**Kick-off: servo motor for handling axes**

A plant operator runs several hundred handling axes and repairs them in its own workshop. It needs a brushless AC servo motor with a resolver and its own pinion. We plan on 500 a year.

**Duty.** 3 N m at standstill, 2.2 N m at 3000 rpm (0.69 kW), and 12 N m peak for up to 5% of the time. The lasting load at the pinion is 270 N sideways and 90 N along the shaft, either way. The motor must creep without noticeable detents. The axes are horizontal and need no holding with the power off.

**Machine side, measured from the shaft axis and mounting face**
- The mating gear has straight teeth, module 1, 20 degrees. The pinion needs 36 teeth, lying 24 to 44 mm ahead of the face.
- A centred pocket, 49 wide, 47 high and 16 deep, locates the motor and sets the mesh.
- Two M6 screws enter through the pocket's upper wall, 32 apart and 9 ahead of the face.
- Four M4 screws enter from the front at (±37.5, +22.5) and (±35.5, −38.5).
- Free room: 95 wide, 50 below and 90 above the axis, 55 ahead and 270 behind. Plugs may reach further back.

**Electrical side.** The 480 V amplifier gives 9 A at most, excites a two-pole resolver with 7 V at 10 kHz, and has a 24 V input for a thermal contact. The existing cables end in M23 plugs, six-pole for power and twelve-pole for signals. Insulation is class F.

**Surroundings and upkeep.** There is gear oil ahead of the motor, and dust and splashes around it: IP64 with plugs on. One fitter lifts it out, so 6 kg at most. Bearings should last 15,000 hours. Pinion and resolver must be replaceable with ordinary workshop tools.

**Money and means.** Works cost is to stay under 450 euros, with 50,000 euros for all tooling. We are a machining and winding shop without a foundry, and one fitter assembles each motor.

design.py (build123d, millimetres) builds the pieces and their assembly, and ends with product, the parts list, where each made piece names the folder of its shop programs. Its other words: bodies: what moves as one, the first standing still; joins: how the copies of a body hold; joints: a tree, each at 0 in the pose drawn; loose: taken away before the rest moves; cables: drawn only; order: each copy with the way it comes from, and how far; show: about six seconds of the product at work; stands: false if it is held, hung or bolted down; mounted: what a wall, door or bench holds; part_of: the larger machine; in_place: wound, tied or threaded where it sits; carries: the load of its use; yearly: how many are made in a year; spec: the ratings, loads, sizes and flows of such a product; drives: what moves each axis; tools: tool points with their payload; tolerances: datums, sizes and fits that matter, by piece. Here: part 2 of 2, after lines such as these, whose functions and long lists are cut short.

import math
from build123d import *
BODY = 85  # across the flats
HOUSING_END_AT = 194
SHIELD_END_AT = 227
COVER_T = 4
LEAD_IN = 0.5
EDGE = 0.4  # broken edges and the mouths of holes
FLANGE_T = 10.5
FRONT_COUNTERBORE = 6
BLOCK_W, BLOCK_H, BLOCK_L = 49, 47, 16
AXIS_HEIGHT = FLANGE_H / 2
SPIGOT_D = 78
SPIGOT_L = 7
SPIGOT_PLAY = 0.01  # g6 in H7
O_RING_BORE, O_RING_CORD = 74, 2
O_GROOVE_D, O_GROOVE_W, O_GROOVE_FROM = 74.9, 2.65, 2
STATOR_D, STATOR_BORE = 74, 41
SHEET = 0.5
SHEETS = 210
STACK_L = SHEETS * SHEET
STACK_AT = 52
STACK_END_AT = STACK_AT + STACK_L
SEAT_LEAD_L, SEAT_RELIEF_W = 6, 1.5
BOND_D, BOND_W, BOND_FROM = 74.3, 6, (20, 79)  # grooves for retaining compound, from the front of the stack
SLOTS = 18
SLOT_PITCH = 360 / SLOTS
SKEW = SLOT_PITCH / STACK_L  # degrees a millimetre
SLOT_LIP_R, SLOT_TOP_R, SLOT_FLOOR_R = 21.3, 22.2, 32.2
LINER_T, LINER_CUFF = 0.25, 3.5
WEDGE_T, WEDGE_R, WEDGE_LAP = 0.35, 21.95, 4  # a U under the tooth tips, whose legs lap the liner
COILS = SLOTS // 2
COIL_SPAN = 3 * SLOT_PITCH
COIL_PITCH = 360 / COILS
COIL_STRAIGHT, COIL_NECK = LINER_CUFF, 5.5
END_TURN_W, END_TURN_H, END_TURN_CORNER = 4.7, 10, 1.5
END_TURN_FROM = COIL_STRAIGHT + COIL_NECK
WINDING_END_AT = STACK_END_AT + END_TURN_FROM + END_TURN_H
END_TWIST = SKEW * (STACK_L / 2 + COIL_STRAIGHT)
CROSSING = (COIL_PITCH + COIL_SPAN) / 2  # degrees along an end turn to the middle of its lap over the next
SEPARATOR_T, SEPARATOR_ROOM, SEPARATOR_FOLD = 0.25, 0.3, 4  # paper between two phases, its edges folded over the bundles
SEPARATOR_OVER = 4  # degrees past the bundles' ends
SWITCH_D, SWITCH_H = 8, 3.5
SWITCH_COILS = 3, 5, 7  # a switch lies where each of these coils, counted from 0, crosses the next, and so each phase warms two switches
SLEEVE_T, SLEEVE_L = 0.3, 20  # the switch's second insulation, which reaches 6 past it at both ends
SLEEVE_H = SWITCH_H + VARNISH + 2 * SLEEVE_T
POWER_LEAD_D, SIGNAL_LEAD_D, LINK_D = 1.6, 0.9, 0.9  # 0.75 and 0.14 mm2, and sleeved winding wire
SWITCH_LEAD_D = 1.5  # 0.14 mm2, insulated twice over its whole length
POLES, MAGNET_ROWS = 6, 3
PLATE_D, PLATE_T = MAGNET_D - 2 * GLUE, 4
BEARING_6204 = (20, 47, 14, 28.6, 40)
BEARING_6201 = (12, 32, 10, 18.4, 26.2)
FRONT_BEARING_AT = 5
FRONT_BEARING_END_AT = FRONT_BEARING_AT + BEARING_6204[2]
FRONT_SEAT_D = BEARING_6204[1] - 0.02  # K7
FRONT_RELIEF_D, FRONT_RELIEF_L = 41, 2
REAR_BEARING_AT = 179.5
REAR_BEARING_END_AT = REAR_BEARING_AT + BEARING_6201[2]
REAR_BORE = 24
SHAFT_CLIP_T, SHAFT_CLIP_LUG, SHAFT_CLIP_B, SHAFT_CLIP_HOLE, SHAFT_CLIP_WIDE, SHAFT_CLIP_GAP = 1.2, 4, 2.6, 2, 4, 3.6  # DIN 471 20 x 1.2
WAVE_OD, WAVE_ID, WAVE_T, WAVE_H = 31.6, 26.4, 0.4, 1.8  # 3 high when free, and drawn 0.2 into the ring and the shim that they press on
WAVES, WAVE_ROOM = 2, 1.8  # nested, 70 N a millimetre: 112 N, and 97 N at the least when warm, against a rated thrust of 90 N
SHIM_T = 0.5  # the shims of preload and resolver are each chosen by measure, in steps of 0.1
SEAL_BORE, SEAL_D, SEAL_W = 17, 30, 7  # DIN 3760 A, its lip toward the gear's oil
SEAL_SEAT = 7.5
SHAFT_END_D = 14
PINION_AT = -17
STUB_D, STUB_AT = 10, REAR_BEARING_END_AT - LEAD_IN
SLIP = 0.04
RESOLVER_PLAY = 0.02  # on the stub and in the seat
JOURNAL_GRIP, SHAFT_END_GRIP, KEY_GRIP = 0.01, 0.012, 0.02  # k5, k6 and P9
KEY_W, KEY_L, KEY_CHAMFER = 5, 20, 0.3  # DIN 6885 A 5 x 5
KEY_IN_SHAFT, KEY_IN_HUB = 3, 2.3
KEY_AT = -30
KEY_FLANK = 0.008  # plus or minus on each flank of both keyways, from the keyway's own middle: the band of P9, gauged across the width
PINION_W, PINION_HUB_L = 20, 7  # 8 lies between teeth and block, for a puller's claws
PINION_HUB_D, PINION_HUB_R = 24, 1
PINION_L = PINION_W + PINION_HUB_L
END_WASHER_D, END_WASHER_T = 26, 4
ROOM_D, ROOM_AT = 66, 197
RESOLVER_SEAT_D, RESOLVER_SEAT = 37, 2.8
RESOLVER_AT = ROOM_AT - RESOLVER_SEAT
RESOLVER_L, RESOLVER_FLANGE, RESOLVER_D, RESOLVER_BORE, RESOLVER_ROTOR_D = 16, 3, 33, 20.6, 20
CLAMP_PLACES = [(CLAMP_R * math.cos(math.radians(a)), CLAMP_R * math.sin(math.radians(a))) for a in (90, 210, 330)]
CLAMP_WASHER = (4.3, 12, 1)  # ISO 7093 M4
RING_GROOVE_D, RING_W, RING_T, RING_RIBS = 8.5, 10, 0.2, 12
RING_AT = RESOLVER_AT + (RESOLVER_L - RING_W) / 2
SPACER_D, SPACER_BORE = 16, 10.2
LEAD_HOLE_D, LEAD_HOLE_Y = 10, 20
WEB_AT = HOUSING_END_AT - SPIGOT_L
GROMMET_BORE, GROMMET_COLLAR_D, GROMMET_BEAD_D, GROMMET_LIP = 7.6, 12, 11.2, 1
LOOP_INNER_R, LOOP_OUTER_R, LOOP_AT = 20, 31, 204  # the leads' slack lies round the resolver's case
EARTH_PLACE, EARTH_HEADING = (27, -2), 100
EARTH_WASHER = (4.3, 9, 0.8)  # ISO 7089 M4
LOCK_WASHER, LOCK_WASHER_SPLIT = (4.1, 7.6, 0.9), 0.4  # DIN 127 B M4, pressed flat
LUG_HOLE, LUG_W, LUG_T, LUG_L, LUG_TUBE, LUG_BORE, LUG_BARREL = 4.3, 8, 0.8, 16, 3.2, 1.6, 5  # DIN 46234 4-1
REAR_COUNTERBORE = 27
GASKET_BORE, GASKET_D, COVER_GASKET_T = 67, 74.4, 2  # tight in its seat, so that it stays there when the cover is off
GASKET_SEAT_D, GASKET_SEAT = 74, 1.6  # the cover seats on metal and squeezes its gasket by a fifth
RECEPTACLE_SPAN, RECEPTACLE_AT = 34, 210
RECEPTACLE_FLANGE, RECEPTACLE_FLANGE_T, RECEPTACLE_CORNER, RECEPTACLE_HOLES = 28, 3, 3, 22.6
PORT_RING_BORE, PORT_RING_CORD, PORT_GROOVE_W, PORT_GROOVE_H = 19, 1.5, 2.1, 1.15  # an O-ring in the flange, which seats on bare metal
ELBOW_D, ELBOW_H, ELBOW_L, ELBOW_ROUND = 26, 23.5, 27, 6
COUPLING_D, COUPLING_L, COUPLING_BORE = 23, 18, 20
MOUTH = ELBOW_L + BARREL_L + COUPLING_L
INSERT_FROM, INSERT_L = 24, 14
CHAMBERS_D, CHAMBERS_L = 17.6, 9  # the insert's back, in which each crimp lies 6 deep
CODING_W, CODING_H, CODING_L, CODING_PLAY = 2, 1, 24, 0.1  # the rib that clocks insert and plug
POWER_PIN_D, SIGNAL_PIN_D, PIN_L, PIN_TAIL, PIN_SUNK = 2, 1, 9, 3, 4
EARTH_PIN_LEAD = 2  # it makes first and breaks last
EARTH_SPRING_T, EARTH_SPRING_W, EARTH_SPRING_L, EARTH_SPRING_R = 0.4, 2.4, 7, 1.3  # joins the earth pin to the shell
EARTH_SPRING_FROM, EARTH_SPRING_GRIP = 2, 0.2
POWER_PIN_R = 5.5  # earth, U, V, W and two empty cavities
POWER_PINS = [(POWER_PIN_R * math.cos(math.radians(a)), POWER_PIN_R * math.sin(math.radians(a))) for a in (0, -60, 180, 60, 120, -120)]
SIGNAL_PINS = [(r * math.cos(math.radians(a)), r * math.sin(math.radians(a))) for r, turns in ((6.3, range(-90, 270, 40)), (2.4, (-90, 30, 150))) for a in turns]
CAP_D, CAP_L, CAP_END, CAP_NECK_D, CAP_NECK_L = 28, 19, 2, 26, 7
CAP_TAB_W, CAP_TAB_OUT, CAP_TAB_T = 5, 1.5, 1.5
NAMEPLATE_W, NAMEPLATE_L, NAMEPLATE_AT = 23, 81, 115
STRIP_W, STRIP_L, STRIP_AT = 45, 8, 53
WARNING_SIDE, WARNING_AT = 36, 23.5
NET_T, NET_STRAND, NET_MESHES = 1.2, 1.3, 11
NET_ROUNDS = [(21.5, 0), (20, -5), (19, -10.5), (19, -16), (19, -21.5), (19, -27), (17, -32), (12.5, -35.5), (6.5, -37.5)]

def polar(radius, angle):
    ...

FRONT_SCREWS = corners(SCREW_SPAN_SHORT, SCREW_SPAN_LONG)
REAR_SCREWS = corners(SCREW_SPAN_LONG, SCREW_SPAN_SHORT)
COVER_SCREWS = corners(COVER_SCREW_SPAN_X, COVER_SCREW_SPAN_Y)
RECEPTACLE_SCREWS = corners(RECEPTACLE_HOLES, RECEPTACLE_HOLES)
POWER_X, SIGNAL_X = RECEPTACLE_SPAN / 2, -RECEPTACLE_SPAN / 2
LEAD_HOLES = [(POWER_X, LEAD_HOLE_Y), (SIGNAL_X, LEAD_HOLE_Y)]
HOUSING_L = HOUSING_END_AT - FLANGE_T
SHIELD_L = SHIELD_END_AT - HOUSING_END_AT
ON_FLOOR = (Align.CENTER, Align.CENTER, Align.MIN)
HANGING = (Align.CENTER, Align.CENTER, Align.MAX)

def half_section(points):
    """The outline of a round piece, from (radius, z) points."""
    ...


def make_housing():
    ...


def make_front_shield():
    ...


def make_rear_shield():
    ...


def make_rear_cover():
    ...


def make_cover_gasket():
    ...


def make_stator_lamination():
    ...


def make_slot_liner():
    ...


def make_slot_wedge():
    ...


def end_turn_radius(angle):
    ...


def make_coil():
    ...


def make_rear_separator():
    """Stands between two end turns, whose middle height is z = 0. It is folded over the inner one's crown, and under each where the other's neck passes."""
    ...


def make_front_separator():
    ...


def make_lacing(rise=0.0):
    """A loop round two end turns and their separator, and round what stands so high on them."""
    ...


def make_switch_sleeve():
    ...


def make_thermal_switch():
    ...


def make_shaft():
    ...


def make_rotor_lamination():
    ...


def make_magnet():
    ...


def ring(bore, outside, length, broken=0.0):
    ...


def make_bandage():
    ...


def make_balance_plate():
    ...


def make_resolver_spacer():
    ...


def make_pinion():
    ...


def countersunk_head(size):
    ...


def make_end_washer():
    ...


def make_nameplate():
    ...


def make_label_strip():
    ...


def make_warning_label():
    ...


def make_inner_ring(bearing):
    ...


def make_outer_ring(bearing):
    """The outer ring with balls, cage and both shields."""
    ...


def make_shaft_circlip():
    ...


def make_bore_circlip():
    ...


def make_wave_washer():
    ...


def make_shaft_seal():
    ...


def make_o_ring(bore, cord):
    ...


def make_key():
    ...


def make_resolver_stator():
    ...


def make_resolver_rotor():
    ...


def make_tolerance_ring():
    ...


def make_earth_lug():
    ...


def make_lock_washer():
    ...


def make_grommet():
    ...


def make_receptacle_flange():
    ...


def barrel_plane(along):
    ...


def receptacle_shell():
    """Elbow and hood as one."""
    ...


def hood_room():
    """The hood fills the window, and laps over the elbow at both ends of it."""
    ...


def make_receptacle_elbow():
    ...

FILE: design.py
def make_receptacle_hood():
    shell, room = receptacle_shell(), hood_room()
    with BuildPart() as hood:
        add(shell)
        add(room, mode=Mode.INTERSECT)
    return hood.part


def make_insert(pins, diameter):
    with BuildPart() as insert:
        Cylinder(COUPLING_BORE / 2, INSERT_L, align=ON_FLOOR)
        chamfer(insert.edges().filter_by(GeomType.CIRCLE), LEAD_IN)
        Cylinder(CHAMBERS_D / 2, CHAMBERS_L, align=HANGING)
        with Locations(*pins):
            Hole((diameter + 1) / 2)
        with Locations((0, COUPLING_BORE / 2)):
            Box(CODING_W + 2 * CODING_PLAY, 2 * (CODING_H + CODING_PLAY), INSERT_L, align=ON_FLOOR, mode=Mode.SUBTRACT)
    return insert.part


def make_power_insert():
    with BuildPart() as insert:
        add(make_insert(POWER_PINS, POWER_PIN_D))
        with Locations((POWER_PIN_R, 0, EARTH_SPRING_FROM)):  # the earth spring's pocket
            Box(COUPLING_BORE / 2, EARTH_SPRING_W + SLIP, EARTH_SPRING_L, align=(Align.MIN, Align.CENTER, Align.MIN), mode=Mode.SUBTRACT)
    return insert.part


def make_contact(diameter, lead=0.0):
    with BuildPart() as contact:
        Cylinder(diameter / 2, INSERT_L + PIN_L + lead, align=ON_FLOOR)
        fillet(contact.edges().sort_by(Axis.Z)[-1], 0.4 * diameter)
        with Locations((0, 0, -PIN_TAIL)):
            Cylinder((diameter + 1) / 2, PIN_TAIL + INSERT_L - PIN_SUNK, align=ON_FLOOR)
    return contact.part


def make_earth_spring():
    """A hairpin whose tips press on the earth pin's barrel and on the shell's bore."""
    barrel, bore = POWER_PIN_R + (POWER_PIN_D + 1) / 2, COUPLING_BORE / 2
    tip, leg = (bore - barrel) / 2 + EARTH_SPRING_GRIP, EARTH_SPRING_L - EARTH_SPRING_R
    with BuildPart() as spring:
        with BuildSketch(Plane.XZ):
            with Locations(((barrel + bore) / 2, EARTH_SPRING_R)):
                for skin, mode in ((0, Mode.ADD), (EARTH_SPRING_T, Mode.SUBTRACT)):
                    Circle(EARTH_SPRING_R - skin, mode=mode)
                    Polygon((EARTH_SPRING_R - skin, 0), (tip - skin, leg), (skin - tip, leg), (skin - EARTH_SPRING_R, 0), align=None, mode=mode)
        extrude(amount=EARTH_SPRING_W / 2, both=True)
    return spring.part


def make_dust_cap():
    with BuildPart() as cap:
        revolve(half_section([(COUPLING_D / 2, 0), (CAP_NECK_D / 2, 0), (CAP_NECK_D / 2, CAP_NECK_L), (CAP_D / 2, CAP_NECK_L), (CAP_D / 2, CAP_L), (0, CAP_L), (0, CAP_L - CAP_END), (COUPLING_D / 2, CAP_L - CAP_END)]), Axis.Z)
        fillet(cap.edges().group_by(Axis.Z)[-1], CAP_END)
        with BuildSketch(Plane.XY.offset(CAP_L - CAP_END - LEAD_IN)):  # the tab that it is pulled off by
            with Locations((CAP_D / 2 + CAP_TAB_OUT, 0)):
                RectangleRounded(2 * CAP_TAB_OUT, CAP_TAB_W, CAP_TAB_OUT - LEAD_IN, align=(Align.MAX, Align.CENTER))
        extrude(amount=-CAP_TAB_T)
    return cap.part


def make_cap_screw(size, length):
    """ISO 4762."""
    head, key = {3: (5.5, 2.5), 4: (7, 3), 5: (8.5, 4)}[size]
    with BuildPart() as screw:
        revolve(half_section([(0, -length), (0.38 * size, -length), (size / 2, 0.12 * size - length), (size / 2, 0), (head / 2, 0), (head / 2, 0.9 * size), (head / 2 - 0.08 * size, size), (0, size)]), Axis.Z)
        with BuildSketch(Plane.XY.offset(size)):
            RegularPolygon(key / 2, 6, major_radius=False)
        extrude(amount=-0.55 * size, mode=Mode.SUBTRACT)
    return screw.part


def make_countersunk_screw(size, length):
    """ISO 10642."""
    head, key = countersunk_head(size), {4: 2.5, 5: 3}[size]
    with BuildPart() as screw:
        revolve(half_section([(0, -length), (0.4 * size, -length), (size / 2, 0.1 * size - length), (size / 2, (size - head) / 2), (head / 2, 0), (0, 0)]), Axis.Z)
        with BuildSketch():
            RegularPolygon(key / 2, 6, major_radius=False)
        extrude(amount=-0.44 * size, mode=Mode.SUBTRACT)
    return screw.part


def net_slope(k):
    (r0, z0), (r1, z1) = NET_ROUNDS[max(k - 1, 0)], NET_ROUNDS[min(k + 1, len(NET_ROUNDS) - 1)]
    return Vector(r1 - r0, 0, z1 - z0).normalized()


def net_mesh(k):
    """The opening of one mesh in the round k of the net, as a cutter that stands square to the sleeve."""
    (r, z), along = NET_ROUNDS[k], net_slope(k)
    back, ahead = math.dist(NET_ROUNDS[k], NET_ROUNDS[abs(k - 1)]), math.dist(NET_ROUNDS[k], NET_ROUNDS[k + 1])
    half = r * math.sin(math.pi / NET_MESHES)
    with BuildPart(mode=Mode.PRIVATE) as cutter:
        with BuildSketch(Plane((r, 0, z), x_dir=along, z_dir=Vector(0, 1, 0).cross(along))):
            Polygon((-back, 0), (0, -half), (ahead, 0), (0, half), align=None)
            offset(amount=-NET_STRAND / 2, kind=Kind.INTERSECTION)
        extrude(amount=2 * NET_T, both=True)
    return cutter.part


def make_transport_net():
    outside = [(r - NET_T * net_slope(k).Z, z + NET_T * net_slope(k).X) for k, (r, z) in enumerate(NET_ROUNDS)]
    rounds = [net_mesh(k) for k in range(len(NET_ROUNDS) - 1)]
    with BuildPart() as net:
        revolve(half_section(NET_ROUNDS + outside[::-1]), Axis.Z)
        for k, mesh in enumerate(rounds):
            with PolarLocations(0, NET_MESHES, (k + 0.25) * 180 / NET_MESHES):
                add(mesh, mode=Mode.SUBTRACT)
    return net.part


# Places

MOTOR = Plane((0, 0, AXIS_HEIGHT), x_dir=(-1, 0, 0), z_dir=(0, 1, 0)).location
TOP = AXIS_HEIGHT + BODY / 2
STACK_MIDDLE_AT = STACK_AT + STACK_L / 2
END_TURN_OFF = STACK_L / 2 + END_TURN_FROM + END_TURN_H / 2
SWITCH_TURNS = [k * COIL_PITCH + CROSSING + END_TWIST for k in SWITCH_COILS]
SWITCH_R, SWITCH_AT = end_turn_radius(CROSSING - COIL_PITCH / 2), WINDING_END_AT + SEPARATOR_ROOM + SLEEVE_H / 2
CROSSINGS = [(end, k) for end in (-1, 1) for k in range(COILS) if end < 0 or k not in SWITCH_COILS]  # all but those that carry a switch


def on_axis(at, turn=0.0, place=(0, 0)):
    return MOTOR * Location((*place, at), (0, 0, turn))


def facing_front(at, place=(0, 0)):
    return MOTOR * Location((*place, at), (180, 0, 0))


def on_end_turn(end, coil, along=0.0):
    """The middle height of a coil's end turn, at the front (-1) or the rear (1), so many degrees along it."""
    return on_axis(STACK_MIDDLE_AT + end * END_TURN_OFF, coil * COIL_PITCH + along + end * END_TWIST)


def on_top(x, rise=0.0):
    """The place of a receptacle."""
    return Location((-x, RECEPTACLE_AT, TOP + rise))


def in_barrel(x, along, place=(0, 0)):
    return on_top(x) * barrel_plane(along).location * Location(place)


if __name__ == "__main__":
    stator_lamination, rotor_lamination = make_stator_lamination(), make_rotor_lamination()
    slot_liner, slot_wedge, coil, lacing, magnet = make_slot_liner(), make_slot_wedge(), make_coil(), make_lacing(), make_magnet()
    front_separator, rear_separator, wave_washer = make_front_separator(), make_rear_separator(), make_wave_washer()
    thermal_switch, switch_sleeve, switch_lacing = make_thermal_switch(), make_switch_sleeve(), make_lacing(SLEEVE_H)
    balance_plate, o_ring, clamp_washer, grommet = make_balance_plate(), make_o_ring(O_RING_BORE, O_RING_CORD), ring(*CLAMP_WASHER), make_grommet()
    port_ring, receptacle_flange, dust_cap = make_o_ring(PORT_RING_BORE, PORT_RING_CORD), make_receptacle_flange(), make_dust_cap()
    receptacle_elbow, receptacle_hood = make_receptacle_elbow(), make_receptacle_hood()
    power_contact, signal_contact = make_contact(POWER_PIN_D), make_contact(SIGNAL_PIN_D)
    shield_screw, receptacle_screw, clamp_screw, cover_screw = make_cap_screw(5, 16), make_cap_screw(3, 8), make_cap_screw(4, 10), make_countersunk_screw(4, 10)
    o_ring_from, wave_sunk = O_GROOVE_FROM + O_GROOVE_W / 2, (WAVE_H + (WAVES - 1) * WAVE_T - WAVE_ROOM) / 2
    assembly = Compound(children=[
        on_axis(FLANGE_T) * make_housing(),  # Housing-1
        on_axis(0) * make_front_shield(),  # Front shield-1
        on_axis(HOUSING_END_AT) * make_rear_shield(),  # Rear shield-1
        on_axis(SHIELD_END_AT - (COVER_GASKET_T + GASKET_SEAT) / 2) * make_cover_gasket(),  # Cover gasket-1
        on_axis(SHIELD_END_AT) * make_rear_cover(),  # Rear cover-1
        *[on_axis(at) * o_ring for at in (FLANGE_T + o_ring_from, HOUSING_END_AT - o_ring_from)],  # Shield O-ring
        *[facing_front(FRONT_COUNTERBORE, place) * shield_screw for place in FRONT_SCREWS],  # Shield screw, thread lock
        *[on_axis(SHIELD_END_AT - REAR_COUNTERBORE, 0, place) * shield_screw for place in REAR_SCREWS],  # Shield screw, thread lock
        *[on_axis(SHIELD_END_AT + COVER_T, 0, place) * cover_screw for place in COVER_SCREWS],  # Cover screw, thread lock
        *[on_axis(STACK_AT + k * SHEET, SKEW * SHEET * (k - (SHEETS - 1) / 2)) * stator_lamination for k in range(SHEETS)],  # Stator lamination
        *[on_axis(STACK_MIDDLE_AT, k * SLOT_PITCH) * slot_liner for k in range(SLOTS)],  # Slot liner
        *[on_axis(STACK_MIDDLE_AT, k * SLOT_PITCH) * slot_wedge for k in range(SLOTS)],  # Slot wedge
        *[on_axis(STACK_MIDDLE_AT, k * COIL_PITCH) * coil for k in range(COILS)],  # Stator coil
        *[on_end_turn(-1, k) * front_separator for k in range(COILS)],  # Front phase separator
        *[on_end_turn(1, k) * rear_separator for k in range(COILS)],  # Rear phase separator
        *[on_end_turn(end, k, CROSSING) * lacing for end, k in CROSSINGS],  # Lacing
        *[on_axis(SWITCH_AT - SWITCH_H / 2, turn, polar(SWITCH_R, turn)) * thermal_switch for turn in SWITCH_TURNS],  # Thermal switch
        *[on_axis(SWITCH_AT, turn, polar(SWITCH_R, turn)) * switch_sleeve for turn in SWITCH_TURNS],  # Switch sleeve
        *[on_end_turn(1, k, CROSSING) * switch_lacing for k in SWITCH_COILS],  # Switch lacing
        on_axis(0) * make_shaft(),  # Shaft-1
        *[on_axis(at) * balance_plate for at in (STACK_AT - PLATE_T, STACK_END_AT)],  # Balance plate
        *[on_axis(STACK_AT + k * SHEET) * rotor_lamination for k in range(SHEETS)],  # Rotor lamination
        *[on_axis(STACK_AT + (row + 0.5) * STACK_L / MAGNET_ROWS, k * 360 / POLES) * magnet for row in range(MAGNET_ROWS) for k in range(POLES)],  # Rotor magnet
        on_axis(STACK_AT - PLATE_T + LEAD_IN) * make_bandage(),  # Rotor bandage-1
        on_axis(FRONT_BEARING_AT) * make_inner_ring(BEARING_6204),  # Front bearing inner ring-1
        on_axis(FRONT_BEARING_AT) * make_outer_ring(BEARING_6204),  # Front bearing outer ring-1
        on_axis(FRONT_BEARING_AT - SHAFT_CLIP_T) * make_shaft_circlip(),  # Shaft circlip-1
        on_axis(FRONT_BEARING_END_AT) * make_bore_circlip(),  # Bore circlip-1
        on_axis(REAR_BEARING_AT) * make_inner_ring(BEARING_6201),  # Rear bearing inner ring-1
        on_axis(REAR_BEARING_AT) * make_outer_ring(BEARING_6201),  # Rear bearing outer ring-1
        *[on_axis(REAR_BEARING_END_AT - wave_sunk + k * WAVE_T) * wave_washer for k in range(WAVES)],  # Wave washer
        on_axis(REAR_BEARING_END_AT + WAVE_ROOM) * ring(WAVE_ID, WAVE_OD, SHIM_T),  # Preload shim-1
        facing_front(SEAL_SEAT - BLOCK_L) * make_shaft_seal(),  # Shaft seal-1
        on_axis(REAR_BEARING_END_AT) * make_resolver_spacer(),  # Resolver spacer-1
        on_axis(RESOLVER_AT - SHIM_T) * ring(STUB_D, SPACER_D, SHIM_T),  # Resolver shim-1
        on_axis(RING_AT) * make_tolerance_ring(),  # Tolerance ring-1
        on_axis(RESOLVER_AT) * make_resolver_rotor(),  # Resolver rotor-1
        on_axis(RESOLVER_AT) * make_resolver_stator(),  # Resolver stator-1
        *[on_axis(RESOLVER_AT + RESOLVER_FLANGE, 0, place) * clamp_washer for place in CLAMP_PLACES],  # Clamp washer
        *[on_axis(RESOLVER_AT + RESOLVER_FLANGE + CLAMP_WASHER[2], 0, place) * clamp_screw for place in CLAMP_PLACES],  # Clamp screw, thread lock
        on_axis(ROOM_AT, EARTH_HEADING, EARTH_PLACE) * make_earth_lug(),  # Earth lug-1
        on_axis(ROOM_AT + LUG_T, 0, EARTH_PLACE) * ring(*EARTH_WASHER),  # Earth washer-1
        on_axis(ROOM_AT + LUG_T + EARTH_WASHER[2], 0, EARTH_PLACE) * make_lock_washer(),  # Lock washer-1
        on_axis(ROOM_AT + LUG_T + EARTH_WASHER[2] + LOCK_WASHER[2], 0, EARTH_PLACE) * clamp_screw,  # Earth screw-1
        *[on_axis(WEB_AT, 0, place) * grommet for place in LEAD_HOLES],  # Lead grommet
        *[on_top(x, PORT_GROOVE_H / 2) * port_ring for x in (POWER_X, SIGNAL_X)],  # Receptacle O-ring
        *[on_top(x) * receptacle_flange for x in (POWER_X, SIGNAL_X)],  # Receptacle flange
        *[on_top(x, RECEPTACLE_FLANGE_T) * Location(place) * receptacle_screw for x in (POWER_X, SIGNAL_X) for place in RECEPTACLE_SCREWS],  # Receptacle screw, thread lock
        *[on_top(x) * receptacle_elbow for x in (POWER_X, SIGNAL_X)],  # Receptacle elbow
        *[on_top(x) * receptacle_hood for x in (POWER_X, SIGNAL_X)],  # Receptacle hood
        in_barrel(POWER_X, INSERT_FROM) * make_power_insert(),  # Power insert-1
        in_barrel(SIGNAL_X, INSERT_FROM) * make_insert(SIGNAL_PINS, SIGNAL_PIN_D),  # Signal insert-1
        *[in_barrel(POWER_X, INSERT_FROM, place) * power_contact for place in POWER_PINS[1:4]],  # Power contact
        in_barrel(POWER_X, INSERT_FROM, POWER_PINS[0]) * make_contact(POWER_PIN_D, EARTH_PIN_LEAD),  # Earth contact-1
        in_barrel(POWER_X, INSERT_FROM + EARTH_SPRING_FROM) * make_earth_spring(),  # Earth spring-1
        *[in_barrel(SIGNAL_X, INSERT_FROM, place) * signal_contact for place in SIGNAL_PINS[:8]],  # Signal contact
        *[in_barrel(x, MOUTH + CAP_END - CAP_L) * dust_cap for x in (POWER_X, SIGNAL_X)],  # Dust cap
        MOTOR * Plane((0, SHAFT_END_D / 2 - KEY_IN_SHAFT, KEY_AT), x_dir=(0, 0, 1), z_dir=(0, 1, 0)).location * make_key(),  # Parallel key-1
        on_axis(PINION_AT - PINION_L, 90) * make_pinion(),  # Pinion-1
        facing_front(PINION_AT - PINION_L) * make_end_washer(),  # End washer-1
        facing_front(PINION_AT - PINION_L - END_WASHER_T) * make_countersunk_screw(5, 16),  # End screw, thread lock-1
        Location((0, NAMEPLATE_AT, TOP)) * make_nameplate(),  # Nameplate-1
        Location((0, STRIP_AT, TOP)) * make_label_strip(),  # Label strip-1
        Location((0, WARNING_AT, TOP)) * make_warning_label(),  # Warning label-1
        on_axis(PINION_AT) * make_transport_net(),  # Transport net-1
    ])


def copies(name, last, first=1):
    return [f"{name}-{k}" for k in range(first, last + 1)]


def made(folder, material, finish, **more):
    return {"folder": folder, "material": material, "finish": finish, **more}


def bought(name, material, finish, grams, **more):
    return {"bought": name, "material": material, "finish": finish, "grams": grams, **more}


def put(names, way, travel, **more):
    return {"put": [names] if isinstance(names, str) else names, "from": way, "travel": travel, **more}


def each(names, way, travel, **more):
    return [put(name, way, travel, **more) for name in names]


def drawing(datums, features):
    return {"general": "ISO 2768-mK", "datums": datums, "features": features}


def fit(diameter, z, size, **more):
    """A round face about the piece's axis, with its band on the size as drawn."""
    return {"at": [diameter / 2, 0, z], "size": size, **more}


def face(point, place):
    return {"at": point, "place": place}


def wire(diameter, finish, *points):
    """A wire in the frame through (x, y, distance behind the flange, heading), all in the motor's axes."""
    return {"d": diameter, "finish": finish, "through": [["frame", [-x, at, AXIS_HEIGHT + y], [-way[0], way[2], way[1]]] for x, y, at, way in points]}


def on_ring(radius, angle, at, way):
    """A point of a lead that runs round the axis, with the angle (1) or against it (-1)."""
    return (*polar(radius, angle), at, (*polar(way, angle + 90), 0))


def slack_loop(start, turn, end, at):
    """Round the resolver's case from the angle start to turn, and back along the room's wall to end."""
    way, bend = math.copysign(1, turn - start), (LOOP_OUTER_R - LOOP_INNER_R) / 2
    (x, y), (dx, dy) = polar(LOOP_INNER_R + bend, turn), polar(way * bend, turn + 90)
    return [on_ring(LOOP_INNER_R, start, at, way), on_ring(LOOP_INNER_R, turn, at, way), (x + dx, y + dy, at, (*polar(1, turn), 0)),
            *[on_ring(LOOP_OUTER_R, turn + (end - turn) * k / 2, at, -way) for k in range(3)]]


def to_contact(x, pin):
    """The end of a lead: up the port, round the elbow and into its chamber."""
    across, along, barrel = x + 0.75 * pin[0], RECEPTACLE_AT - 0.7 * pin[1], BODY / 2 + ELBOW_H + pin[1]
    seat = RECEPTACLE_AT + INSERT_FROM
    return [(across, ROOM_D / 2, along, UPWARD), (across, barrel - 10, along, UPWARD), (x + pin[0], barrel, seat - CHAMBERS_L - 1, AXIAL), (x + pin[0], barrel, seat - PIN_TAIL, AXIAL)]


def through_web(x, y):
    return [(x, y, WEB_AT - GROMMET_LIP, AXIAL), (x, y, ROOM_AT + GROMMET_LIP, AXIAL)]


def power_loop(tier):
    return slack_loop(10, -25, 20, LOOP_AT + (tier + 1) * (POWER_LEAD_D + 0.2))


def phase_lead(phase, coil, heading, place, colour):
    along = COIL_SPAN / 2 + SEPARATOR_OVER
    start = polar(end_turn_radius(along), coil * COIL_PITCH + along + END_TWIST)
    return wire(POWER_LEAD_D, colour, (*start, WINDING_END_AT, heading), *through_web(POWER_X + place[0], LEAD_HOLE_Y + place[1]), *power_loop(phase), *to_contact(POWER_X, POWER_PINS[phase + 1]))


def earth_lead():
    (x, y), way = polar(LUG_L - LUG_W / 2 - 1, EARTH_HEADING), (*polar(1, EARTH_HEADING), 0)
    start = (EARTH_PLACE[0] + x, EARTH_PLACE[1] + y, ROOM_AT + LUG_TUBE / 2, way)
    return wire(POWER_LEAD_D, "#9bbf2a plastic", start, (start[0] - 3, start[1] + 6, LOOP_AT, (-0.3, 0, 1)), *power_loop(3), *to_contact(POWER_X, POWER_PINS[0]))


def resolver_lead(k, pin, colour):
    """Its loop rolls as the resolver is turned, 60 degrees either way: a whole pole pair, so the zero is found however rotors and stators went in."""
    angle, at = 200, LOOP_AT + k * (SIGNAL_LEAD_D + 0.1)
    start = (*polar(RESOLVER_D / 2, angle), at, (*polar(1, angle), 0))
    return wire(SIGNAL_LEAD_D, colour, start, *slack_loop(angle + 11, angle + 60, 160, at), *to_contact(SIGNAL_X, SIGNAL_PINS[pin]))


def in_sleeve(switch, side, way, *distances):
    """Points of a lead so far past a switch's middle, as it runs with the angle (1) or against it (-1)."""
    turn = SWITCH_TURNS[switch]
    (x, y), (dx, dy) = polar(SWITCH_R + side, turn), polar(way, turn + 90)
    return [(x + dx * along, y + dy * along, SWITCH_AT, (dx, dy, 0)) for along in distances]


def switch_lead(side, pin, switch, angles=()):
    """From a switch to the signal receptacle, outside the other sleeves at the angles given."""
    start = in_sleeve(switch, side, -1, SWITCH_D / 2, SLEEVE_L / 2)
    past = [on_ring(STATOR_D / 2 - 0.5, angle, SWITCH_AT, -1) for angle in angles]
    loop = slack_loop(175, 210, 160, RESOLVER_AT + RESOLVER_L + 1.5 + side * SWITCH_LEAD_D / 2)
    return wire(SWITCH_LEAD_D, "blue plastic", *start, *past, *through_web(SIGNAL_X - side, LEAD_HOLE_Y + side), *loop, *to_contact(SIGNAL_X, SIGNAL_PINS[pin]))


def switch_link(switch):
    """From a switch to the next in the series."""
    return wire(SWITCH_LEAD_D, "blue plastic", *in_sleeve(switch, -1, 1, SWITCH_D / 2, SLEEVE_L / 2), *in_sleeve(switch + 1, -1, 1, -SLEEVE_L / 2, -SWITCH_D / 2))


def coil_link(first, last, tier):
    """A sleeved wire outside the rear end turns, from the coil side in one slot to that in another."""
    a, b, at, outside = first * SLOT_PITCH + END_TWIST, last * SLOT_PITCH + END_TWIST, STACK_END_AT + COIL_STRAIGHT + LINK_D, STATOR_D / 2 - 1
    between, neck = [a + 7 + (b - a - 14) * k / 2 for k in range(3)], SLOT_FLOOR_R - LINER_T - WEDGE_T
    return wire(LINK_D, "#c9a13a plastic", (*polar(neck, a), at, (*polar(1, a), 0)), *[on_ring(outside, t, at + tier * 1.2, 1) for t in between], (*polar(neck, b), at, (*polar(-1, b), 0)))


STALL_TORQUE, PEAK_TORQUE, RPM, RADIAL_LOAD, AXIAL_LOAD = 3, 12, 3000, 270, 90
AXIAL, UPWARD = (0, 0, 1), (0, 1, 0)
FRONT, REAR, UP = [0, -1, 0], [0, 1, 0], [0, 0, 1]
PAINT = "#1f272d paint"
STATOR_SHEETS, ROTOR_SHEETS = copies("Stator lamination", SHEETS), copies("Rotor lamination", SHEETS)
LINERS, WEDGES, WINDING = copies("Slot liner", SLOTS), copies("Slot wedge", SLOTS), copies("Stator coil", COILS)
SEPARATORS = {-1: copies("Front phase separator", COILS), 1: copies("Rear phase separator", COILS)}
LOOPS, MAGNETS = copies("Lacing", len(CROSSINGS)), copies("Rotor magnet", POLES * MAGNET_ROWS)
MESH = [0, PINION_AT - PINION_HUB_L - PINION_W / 2, AXIS_HEIGHT]
FRONT_SEAT_AT, REAR_SEAT_AT = FRONT_BEARING_AT + BEARING_6204[2] / 2, REAR_BEARING_AT + BEARING_6201[2] / 2
SPIGOT_LANDS = O_GROOVE_FROM / 2, (O_GROOVE_FROM + O_GROOVE_W + SPIGOT_L) / 2  # each side of the O-ring
STATOR_LANDS = STACK_AT + BOND_FROM[0] / 2, STACK_MIDDLE_AT, STACK_END_AT - BOND_FROM[0] / 2
ALONG_SLOT = {"lead": 360 / SKEW, "at": [0, STACK_MIDDLE_AT, AXIS_HEIGHT]}
ALONG_SLEEVES = [[-math.sin(math.radians(turn)), 0, -math.cos(math.radians(turn))] for turn in SWITCH_TURNS]
RECEPTACLE = "angled swivel receptacle M23 x 1 with flange 28 x 28, bare seat and sealed hood"
SEPARATOR, LACING = "aramid phase paper 0.25 mm", "polyester lacing tape 2 mm"
RESOLVER = "hollow-shaft resolver size 15, 2 poles, 7 V 10 kHz"

product = {
    "name": "Brushless AC servo motor with resolver and pinion",
    "yearly": 500,
    "part_of": "handling axis",  # the customer's machine, which carries the mating gear
    "pieces": {
        "Housing": made("housing", "aluminium 6063-T6", PAINT),
        "Front shield": made("front_shield", "aluminium 6061-T6", "aluminium"),
        "Rear shield": made("rear_shield", "aluminium 6063-T6", PAINT),
        "Rear cover": made("rear_cover", "aluminium 5052-H32", PAINT),
        "Cover gasket": made("cover_gasket", "rubber NBR", "black rubber"),
        "Stator lamination": made("stator_lamination", "electrical steel M400-50A", "steel"),
        "Rotor lamination": made("rotor_lamination", "electrical steel M400-50A", "steel"),
        "Shaft": made("shaft", "steel C45", "steel"),
        "Balance plate": made("balance_plate", "aluminium 6061-T6", "aluminium"),
        "Resolver spacer": made("resolver_spacer", "stainless steel 303", "stainless steel"),
        "Pinion": made("pinion", "case-hardening steel 16MnCr5", "blackened steel"),
        "End washer": made("end_washer", "steel C45", "blackened steel"),
        "Nameplate": made("nameplate", "PET", "#c9d2d6 plastic"),
        "Label strip": made("label_strip", "PET", "white plastic"),
        "Warning label": made("warning_label", "PET", "#f3dc8c plastic"),
        "Stator coil": bought("enamelled copper wire 0.56 mm, class F, 67 turns", "copper", "copper", 50),  # only the wire is bought; the turns are drawn as one bundle
        "Slot liner": bought("aramid paper slot liner 0.25 mm", "aramid paper", "#e6dcb8 plastic", 0.6, flexible=True),
        "Slot wedge": bought("polyester slot wedge 0.35 mm, U section", "PET", "white plastic", 0.6, flexible=True),
        "Front phase separator": bought(SEPARATOR, "aramid paper", "#e6dcb8 plastic", 0.1, flexible=True),
        "Rear phase separator": bought(SEPARATOR, "aramid paper", "#e6dcb8 plastic", 0.1, flexible=True),
        "Lacing": bought(LACING, "fabric", "#e0cf8a fabric", 0.05),
        "Switch lacing": bought(LACING, "fabric", "#e0cf8a fabric", 0.05),
        "Thermal switch": bought("bimetal winding protector 145 C, opens when hot, 250 V 2.5 A, in an insulating cap", "PET", "white plastic", 1),  # steel inside its cap
        "Switch sleeve": bought("polyimide sleeve 0.3 mm, three plies, 8 kV, class H", "polyimide", "#c98a1e plastic", 0.2, flexible=True),
        "Rotor magnet": bought("NdFeB arc magnet N38SH, 3 x 34.5, width ground to 0.05, nickel plated", "NdFeB", "nickel", 12.8),
        "Rotor bandage": bought("glass fibre banding tape with epoxy, 0.3 mm", "glass fibre", "#d8d2a0 plastic", 7),
        # Both bearings are 2Z, C3 and greased for life; their balls lock ring to ring along the axis, and are left undrawn
        "Front bearing inner ring": {"bought": "BEARING 6204", "grams": 36},
        "Front bearing outer ring": {"bought": "BEARING 6204", "grams": 70},
        "Rear bearing inner ring": {"bought": "BEARING 6201", "grams": 12},
        "Rear bearing outer ring": {"bought": "BEARING 6201", "grams": 25},
        "Shaft circlip": bought("shaft circlip DIN 471 20 x 1.2, groove 19 x 1.3", "spring steel", "blackened spring steel", 1.3),
        "Bore circlip": bought("bore circlip DIN 472 47 x 1.75, groove 49.5 x 1.85", "spring steel", "blackened spring steel", 6.5),
        "Wave washer": bought("wave spring washer for bearing 6201, 31.6 x 26.4 x 0.4, 50 N", "spring steel", "bright steel", 0.7, flexible=True),
        "Preload shim": bought("bearing shim 26.4 x 31.6 x 0.5, hardened steel", "spring steel", "steel", 0.9),
        "Resolver shim": bought("shim ring 10 x 16 x 0.5, steel, DIN 988", "steel strip, cold rolled", "steel", 0.5),
        "Shaft seal": bought("rotary shaft seal 17 x 30 x 7, type A, fkm", "rubber FKM", "black rubber", 7.4),
        "Shield O-ring": {"bought": "ORING 74x2", "material": "rubber NBR"},
        "Resolver stator": bought(RESOLVER, "steel", "stainless steel", 58),
        "Resolver rotor": bought(RESOLVER, "steel", "copper", 24),
        "Tolerance ring": bought("tolerance ring BN 10 x 10", "spring steel", "stainless steel", 0.5, flexible=True),  # its hollow waves are drawn solid
        "Clamp washer": bought("large or penny washer ISO7093 M4, 12 x 1, zinc steel", "steel", "zinc steel", 0.8),
        "Earth lug": bought("crimp ring terminal DIN 46234 4-1, 0.5 to 1 mm2, M4", "copper, tinned", "tin", 0.6),
        "Earth washer": {"bought": "ISO7089 M4"},
        "Lock washer": bought("spring lock washer M4, DIN 127 B, 4.1 x 7.6 x 0.9", "spring steel", "zinc steel", 0.2),
        "Lead grommet": bought("silicone grommet for a 10 mm hole, 10 x 7.6, 10 mm wall", "silicone", "grey rubber", 0.5),
        "Receptacle O-ring": {"bought": "ORING 19x1.5", "material": "rubber NBR"},
        "Receptacle flange": bought(RECEPTACLE, "zinc", "black paint", 19),
        "Receptacle elbow": bought(RECEPTACLE, "zinc", "black paint", 35),  # it swivels stiffly on its flange, metal on metal, and is drawn fixed
        "Receptacle hood": bought(RECEPTACLE, "zinc", "black paint", 27),  # its catches and its seal are left undrawn
        "Power insert": bought("M23 power insert, 6 poles, 630 V 20 A", "PA6-GF30 V0", "#c8641e plastic", 7.5),
        "Signal insert": bought("M23 signal insert, 12 poles, 160 V 7 A", "PA6-GF30 V0", "#2a4f9a plastic", 7.5),
        "Power contact": bought("crimp pin contact 2 mm, 20 A, gold plated", "brass", "gold", 1.1),
        "Earth contact": bought("crimp pin contact 2 mm, 20 A, leading, for earth, gold plated", "brass", "gold", 1.1),
        "Earth spring": bought("earthing spring for M23 power insert, tinned", "phosphor bronze", "tin", 0.1, flexible=True),
        "Signal contact": bought("crimp pin contact 1 mm, 7 A, gold plated", "brass", "gold", 0.4),
        "Dust cap": bought("push-on dust cap for M23", "LDPE", "black plastic", 3.5),
        "Parallel key": bought("parallel key DIN6885 A 5 x 5 x 20, steel C45", "steel C45", "bright steel", 3.7),
        "Transport net": bought("protective netting sleeve for 25 to 50 mm", "LDPE", "#22a878 plastic", 2, flexible=True),
        "Shield screw, thread lock": {"bought": "ISO4762 M5x16", "finish": "blackened steel"},
        "Cover screw, thread lock": {"bought": "ISO10642 M4x10", "finish": "blackened steel"},
        "Receptacle screw, thread lock": {"bought": "ISO4762 M3x8", "finish": "zinc steel"},
        "Clamp screw, thread lock": {"bought": "ISO4762 M4x10"},
        "Earth screw": {"bought": "ISO4762 M4x10"},
        "End screw, thread lock": {"bought": "ISO10642 M5x16", "finish": "blackened steel"},
    },

    "bodies": {
        "frame": ["Housing-1"],
        "rotor": ["Shaft-1", *copies("Balance plate", 2), *ROTOR_SHEETS, *MAGNETS, "Rotor bandage-1", "Front bearing inner ring-1", "Rear bearing inner ring-1", "Shaft circlip-1",
                  "Resolver spacer-1", "Resolver shim-1", "Tolerance ring-1", "Resolver rotor-1", "Parallel key-1", "Pinion-1", "End washer-1", "End screw, thread lock-1"],
        "net": ["Transport net-1"],
    },
    "joins": [
        *[[sheet, "Housing-1", "glue" if any(0 <= k * SHEET - start < BOND_W for start in BOND_FROM) else "press"] for k, sheet in enumerate(STATOR_SHEETS) if k * SHEET >= SEAT_RELIEF_W],
        *[[a, b, "weld"] for a, b in zip(STATOR_SHEETS, STATOR_SHEETS[1:])],  # three laser seams along the grooves
        *[[liner, STATOR_SHEETS[SHEETS // 2], "glue"] for liner in LINERS],
        *[[WINDING[k], LINERS[(2 * k + span) % SLOTS], "glue"] for k in range(COILS) for span in (0, 3)],
        *[[WINDING[k], WEDGES[(2 * k + span) % SLOTS], "glue"] for k in range(COILS) for span in (0, 3)],
        *[[paper, WINDING[(k + side) % COILS], "glue"] for papers in SEPARATORS.values() for k, paper in enumerate(papers) for side in (0, 1)],
        *[[loop, WINDING[k], "tie"] for loop, (_, k) in zip(LOOPS, CROSSINGS)],
        *[[f"Thermal switch-{k}", f"Switch sleeve-{k}", "glue"] for k in (1, 2, 3)],
        *[[f"Switch sleeve-{k}", SEPARATORS[1][coil], "glue"] for k, coil in enumerate(SWITCH_COILS, 1)],
        *[[f"Switch lacing-{k}", WINDING[coil], "tie"] for k, coil in enumerate(SWITCH_COILS, 1)],
        *[[piece, "Shaft-1", "press"] for piece in (*ROTOR_SHEETS, *copies("Balance plate", 2), "Front bearing inner ring-1", "Rear bearing inner ring-1", "Tolerance ring-1", "Parallel key-1", "Pinion-1")],
        *[[name, ROTOR_SHEETS[(2 * (k // POLES) + 1) * SHEETS // (2 * MAGNET_ROWS)], "glue"] for k, name in enumerate(MAGNETS)],
        *[["Rotor bandage-1", name, "glue"] for name in (*MAGNETS, *copies("Balance plate", 2))],
        ["Front bearing outer ring-1", "Front shield-1", "press"],
        ["Shaft circlip-1", "Shaft-1", "snap"],
        ["Bore circlip-1", "Front shield-1", "snap"],
        ["Shaft seal-1", "Front shield-1", "press"],
        ["Cover gasket-1", "Rear shield-1", "press"],
        *[[grommet, "Rear shield-1", "snap"] for grommet in copies("Lead grommet", 2)],
        ["Resolver rotor-1", "Tolerance ring-1", "press"],
        *[[f"Receptacle elbow-{k}", f"Receptacle flange-{k}", "press"] for k in (1, 2)],  # a sealed swivel with a retaining ring
        # Inserts and contacts click in behind catches that are left undrawn; six spare cavities stay empty
        ["Power insert-1", "Receptacle elbow-1", "press"],
        ["Signal insert-1", "Receptacle elbow-2", "press"],
        *[[pin, "Power insert-1", "press"] for pin in (*copies("Power contact", 3), "Earth contact-1")],
        *[[pin, "Signal insert-1", "press"] for pin in copies("Signal contact", 8)],
        *[[f"Dust cap-{k}", f"Receptacle elbow-{k}", "press"] for k in (1, 2)],  # pushed over the coupling thread, and pulled off before use
        *[[film, "Housing-1", "glue"] for film in ("Nameplate-1", "Label strip-1", "Warning label-1")],
    ],
    "joints": [
        {"name": "shaft", "type": "hinge", "on": "frame", "moves": "rotor", "at": [0, FRONT_BEARING_AT, AXIS_HEIGHT], "axis": FRONT},
        {"name": "net", "type": "slide", "on": "rotor", "moves": "net", "at": [0, PINION_AT, AXIS_HEIGHT], "axis": FRONT, "range": [0, 60], "loose": True},
    ],
    # All nine coils drive all the magnets, and the torque that they give for good falls from 3 N m at standstill to 2.2 at full speed
    "drives": [{"joint": "shaft", "by": ["Stator coil-1", "Rotor magnet-1"], "rated": STALL_TORQUE, "peak": PEAK_TORQUE, "speed": 6 * RPM, "brake": False}],
    # All supplies come from the servo amplifier in its cabinet, which also holds the fuses, the current limit and the stop circuit. There is no brake, fan or board.
    #   The stop circuit still lacks the relay that must short the phases through resistors when power fails, and no axis may run without it.
    # Power: three phases, to 480 V, 1.8 A at standstill, 7.2 A at peak torque and 9 A at most; power receptacle, leads U, V and W to coils 9, 1 and 2.
    #   Each phase runs on through every third coil to the star point. Earth: the leading pin, by its spring to the shell and by its lead to the lug in the rear shield,
    #   and on through bare seats to housing, front shield, cover and both receptacles.
    # Resolver: 7 V at 10 kHz, 50 mA; signal receptacle, a pair each for excitation, sine and cosine.
    # Thermal switches: three in series on the amplifier's 24 V input, 10 mA; signal receptacle, one pair. Cap and sleeve part each twice from the winding.
    #   They guard every phase against lasting overload; short ones, at standstill too, are left to the amplifier's I2t limit.
    # Each lead has a loop of 60 or more, so that its pin is clicked in outside the receptacle's mouth, and the rear shield can be drawn off its bearing.
    # The phase leads are drawn from the crowns of their coils, where the coils' ends are spliced and laced down; the loops' ties are left undrawn
    "cables": [
        phase_lead(0, 8, (-0.1, 1, 0.5), (-0.5, -2.5), "red plastic"),
        phase_lead(1, 0, AXIAL, (2, 1.5), "yellow plastic"),
        phase_lead(2, 1, (1, -0.3, 0.6), (-1.5, 2), "orange plastic"),
        earth_lead(),
        *[coil_link(2 * k + 3, 2 * k + 6, k % 3) for k in range(-1, 5)],
        *[coil_link(2 * k + 3, 2 * k + 5, k % 3) for k in (5, 6)],
        *[resolver_lead(k, pin, f"{colour} plastic") for k, (pin, colour) in enumerate(zip((2, 3, 1, 0, 6, 7), ("red", "black", "yellow", "blue", "white", "brown")))],
        switch_lead(1, 4, 2, range(290, 160, -25)),
        switch_lead(-1, 5, 0),
        switch_link(0),
        switch_link(1),
    ],
    "order": [
        *[{"group": f"switch {k}", "steps": [{"put": [f"Switch sleeve-{k}"]}, put(f"Thermal switch-{k}", way, SLEEVE_L)]} for k, way in enumerate(ALONG_SLEEVES, 1)],
        {"group": "stator", "steps": [
            {"put": STATOR_SHEETS[:1]},
            *each(STATOR_SHEETS[1:], REAR, 5),  # on a skewed mandrel, where the pack is pressed and welded
            put(LINERS, REAR, STACK_L + 5, **ALONG_SLOT),
            # The coils are wound on a former and drawn in through the slots' mouths
            *[{"put": [name], "in_place": "wound"} for name in WINDING],
            put(WEDGES, REAR, STACK_L + 30, **ALONG_SLOT),
            *[put(SEPARATORS[end], [0, end, 0], 15) for end in (-1, 1)],  # they go in flat and are then folded
            *each(["@switch 1", "@switch 2", "@switch 3"], REAR, 10),
            {"put": [*LOOPS, *copies("Switch lacing", 3)], "in_place": "tied"}]},
        {"group": "rotor", "steps": [
            {"put": ["Shaft-1"]},
            *each(["Balance plate-1", *ROTOR_SHEETS, "Balance plate-2"], REAR, 170),  # the sheets go on in four packs, with 45 kN at most and the shaft's collar on the anvil
            *[put(name, [-x, 0, y], 10) for k, name in enumerate(MAGNETS) for x, y in [polar(1, (k + 0.5) * 360 / POLES)]],
            {"put": ["Rotor bandage-1"], "in_place": "wound"},  # then cured and turned to size, and the rotor balanced
            put(["Rear bearing inner ring-1", "Rear bearing outer ring-1"], REAR, 40)]},
        {"group": "front end", "steps": [
            {"put": ["Front shield-1"]},
            put(["Front bearing inner ring-1", "Front bearing outer ring-1"], REAR, 25),
            put("Bore circlip-1", REAR, 10),
            put("Shield O-ring-1", REAR, 15),
            put("@rotor", REAR, 75),
            put("Shaft circlip-1", FRONT, 55),
            put("Shaft seal-1", FRONT, 40)]},
        {"group": "rear end", "steps": [
            {"put": ["Rear shield-1"]},
            put(copies("Lead grommet", 2), REAR, 45),
            put("Shield O-ring-2", FRONT, 15),
            *each(["Preload shim-1", "Wave washer-2", "Wave washer-1"], FRONT, 15)]},
        *[{"group": f"flange {k}", "steps": [{"put": [f"Receptacle flange-{k}"]}, put(f"Receptacle O-ring-{k}", [0, 0, -1], 5)]} for k in (1, 2)],
        {"put": ["Housing-1"]},
        put("@stator", REAR, 170),
        # The magnets pull sideways with up to 430 N: the shaft is held between its two centres, the rear one reaching through the stator, and the housing slides over it on guides
        put("@front end", FRONT, 210),
        put(copies("Shield screw, thread lock", 4), FRONT, 30),
        put("@rear end", REAR, 40),
        put(copies("Shield screw, thread lock", 8, 5), REAR, 50),
        *each(["Resolver spacer-1", "Resolver shim-1"], REAR, 40),
        put("Tolerance ring-1", REAR, 35),
        put(["Resolver rotor-1", "Resolver stator-1"], REAR, 40),
        put(copies("Clamp washer", 3), REAR, 35),
        put(copies("Clamp screw, thread lock", 3), REAR, 40),
        *each(["Earth lug-1", "Earth washer-1", "Lock washer-1", "Earth screw-1"], REAR, 40),
        # Flange and elbow come as one, and the elbow is swivelled aside to reach the rear screws
        *each(["@flange 1", "@flange 2"], UP, 10),
        put(copies("Receptacle screw, thread lock", 8), UP, 25),
        put(copies("Receptacle elbow", 2), UP, 15),
        # The leads come with their pins crimped on. They go straight up the port and out of the open window, then straight out of the mouth, and click into their insert there
        {"group": "power pins", "steps": [{"put": ["Power insert-1"]}, put([*copies("Power contact", 3), "Earth contact-1"], FRONT, 40), put("Earth spring-1", [-1, 0, 0], 5)]},
        {"group": "signal pins", "steps": [{"put": ["Signal insert-1"]}, put(copies("Signal contact", 8), FRONT, 40)]},
        *each(["@power pins", "@signal pins"], REAR, 40),
        put(copies("Receptacle hood", 2), [0, -1, 1], 25),
        *each(["Cover gasket-1", "Rear cover-1"], REAR, 40),
        put(copies("Cover screw, thread lock", 4), REAR, 20),
        put("Parallel key-1", UP, 10),
        *each(["Pinion-1", "End washer-1", "End screw, thread lock-1"], FRONT, 35),
        put(["Nameplate-1", "Label strip-1", "Warning label-1"], UP, 10),
        put(copies("Dust cap", 2), REAR, 25),
        put("Transport net-1", FRONT, 45),
    ],
    "show": [{"move": {"net": 60}, "seconds": 1}, {"move": {"shaft": 720}, "seconds": 2}, {"move": {"shaft": 630}, "seconds": 0.6}, {"move": {"shaft": 540}, "seconds": 0.6},
             {"move": {"shaft": 0}, "seconds": 1.4}, {"move": {"net": 0}, "seconds": 1}],
    "carries": [{"on": ["Pinion-1"], "newtons": RADIAL_LOAD}],
    "stands": False,
    "mounted": ["Front shield-1"],
    "tools": [{"on": "Pinion-1", "at": MESH, "payload_kg": RADIAL_LOAD / 9.81}],
    "tolerances": {
        "Shaft": drawing([(BEARING_6204[0] / 2 + 1.5, 0, FRONT_BEARING_END_AT), ((BEARING_6204[0] + JOURNAL_GRIP) / 2, 0, FRONT_SEAT_AT)], [
            fit(SHAFT_END_D, KEY_AT, "h5", position=0.02, ra=0.8),
            fit(SEAL_BORE, SEAL_SEAT - BLOCK_L - SEAL_W / 2, "h8", position=0.02, ra=0.4),
            fit(BEARING_6204[0], FRONT_SEAT_AT, "h5", ra=0.4),
            fit(BEARING_6201[0], REAR_SEAT_AT, "h5", position=0.015, ra=0.4),
            fit(STUB_D - RESOLVER_PLAY, RESOLVER_AT + 1.5, "h6", position=0.015, ra=0.8),
            fit(RING_GROOVE_D, RING_AT + RING_W / 2, "h9"),
            face((BEARING_6201[0] / 2 + 1, 0, REAR_BEARING_AT), 0.05),
            *[face((side * (KEY_W - KEY_GRIP) / 2, SHAFT_END_D / 2 - KEY_IN_SHAFT / 2, KEY_AT), KEY_FLANK) for side in (-1, 1)]]),
        "Pinion": drawing([(-PINION_HUB_D / 2 + 2, 0, PINION_L), (-SHAFT_END_D / 2, 0, PINION_L / 2)], [
            fit(-SHAFT_END_D, PINION_L / 2, [-0.011, 0], ra=0.8),
            *[face((SHAFT_END_D / 2 + KEY_IN_HUB / 2, side * (KEY_W - KEY_GRIP) / 2, PINION_L / 2), KEY_FLANK) for side in (-1, 1)]]),
        # The block's four sides and the flange's face set the pinion in its mesh
        "Front shield": drawing([(SPIGOT_D / 2 + 2, 0, FLANGE_T), (SPIGOT_D / 2, 0, FLANGE_T + SPIGOT_LANDS[0])], [
            *[fit(SPIGOT_D - SPIGOT_PLAY, FLANGE_T + land, "h6", ra=1.6) for land in SPIGOT_LANDS],
            fit(O_GROOVE_D, FLANGE_T + O_GROOVE_FROM + O_GROOVE_W / 2, "h9", ra=1.6),
            fit(FRONT_SEAT_D, FRONT_SEAT_AT, "H7", position=0.025, ra=0.8),
            fit(SEAL_D, SEAL_SEAT / 2 - BLOCK_L, "H8", position=0.05, ra=1.6),
            face((FRONT_RELIEF_D / 2 + 1.5, 0, FRONT_BEARING_AT), 0.03),
            face((BLOCK_W / 2 + 5, 0, 0), 0.03),
            *[face((x * BLOCK_W / 2, y * BLOCK_H / 2, -BLOCK_L / 2), 0.02) for x, y in ((0, 1), (0, -1), (1, 0), (-1, 0))]]),
        "Rear shield": drawing([(SPIGOT_D / 2 + 2, 0, 0), (SPIGOT_D / 2, 0, -SPIGOT_LANDS[0])], [
            *[fit(SPIGOT_D - SPIGOT_PLAY, -land, "h6", ra=1.6) for land in SPIGOT_LANDS],
            fit(O_GROOVE_D, -O_GROOVE_FROM - O_GROOVE_W / 2, "h9", ra=1.6),
            fit(BEARING_6201[1], REAR_SEAT_AT - HOUSING_END_AT, "H6", position=0.025, ra=0.8),
            fit(RESOLVER_SEAT_D, RESOLVER_AT + 1 - HOUSING_END_AT, "H7", position=0.03, ra=1.6),
            fit(GASKET_SEAT_D, SHIELD_L - GASKET_SEAT + EDGE, "H10"),
            face((REAR_BORE / 2 + 2, 0, REAR_BEARING_END_AT + WAVE_ROOM + SHIM_T - HOUSING_END_AT), 0.03),
            face((REAR_BORE / 2 + 3, 0, RESOLVER_AT - HOUSING_END_AT), 0.05)]),
        "Housing": drawing([(SPIGOT_D / 2 + 2, 0, 0), (SPIGOT_D / 2, 0, SPIGOT_L)], [
            fit(SPIGOT_D, SPIGOT_L, "H7", ra=1.6),
            fit(SPIGOT_D, HOUSING_L - SPIGOT_L, "H7", position=0.04, ra=1.6),
            *[fit(STATOR_D, land - FLANGE_T, [-0.02, 0], position=0.04) for land in STATOR_LANDS],
            face((SPIGOT_D / 2 + 2, 0, HOUSING_L), 0.05)]),
    },
    "spec": {
        "grams": 5700,
        "volts": 480, "watts": 690, "rpm": RPM, "ip": 64,  # the amplifier's mains, the power at the shaft, and the protection with both plugs on
        "loads": [{"joint": "shaft", "newton_metres": PEAK_TORQUE}, {"on": "Pinion-1", "newtons": AXIAL_LOAD, "way": REAR, "at": MESH}],
    },
}
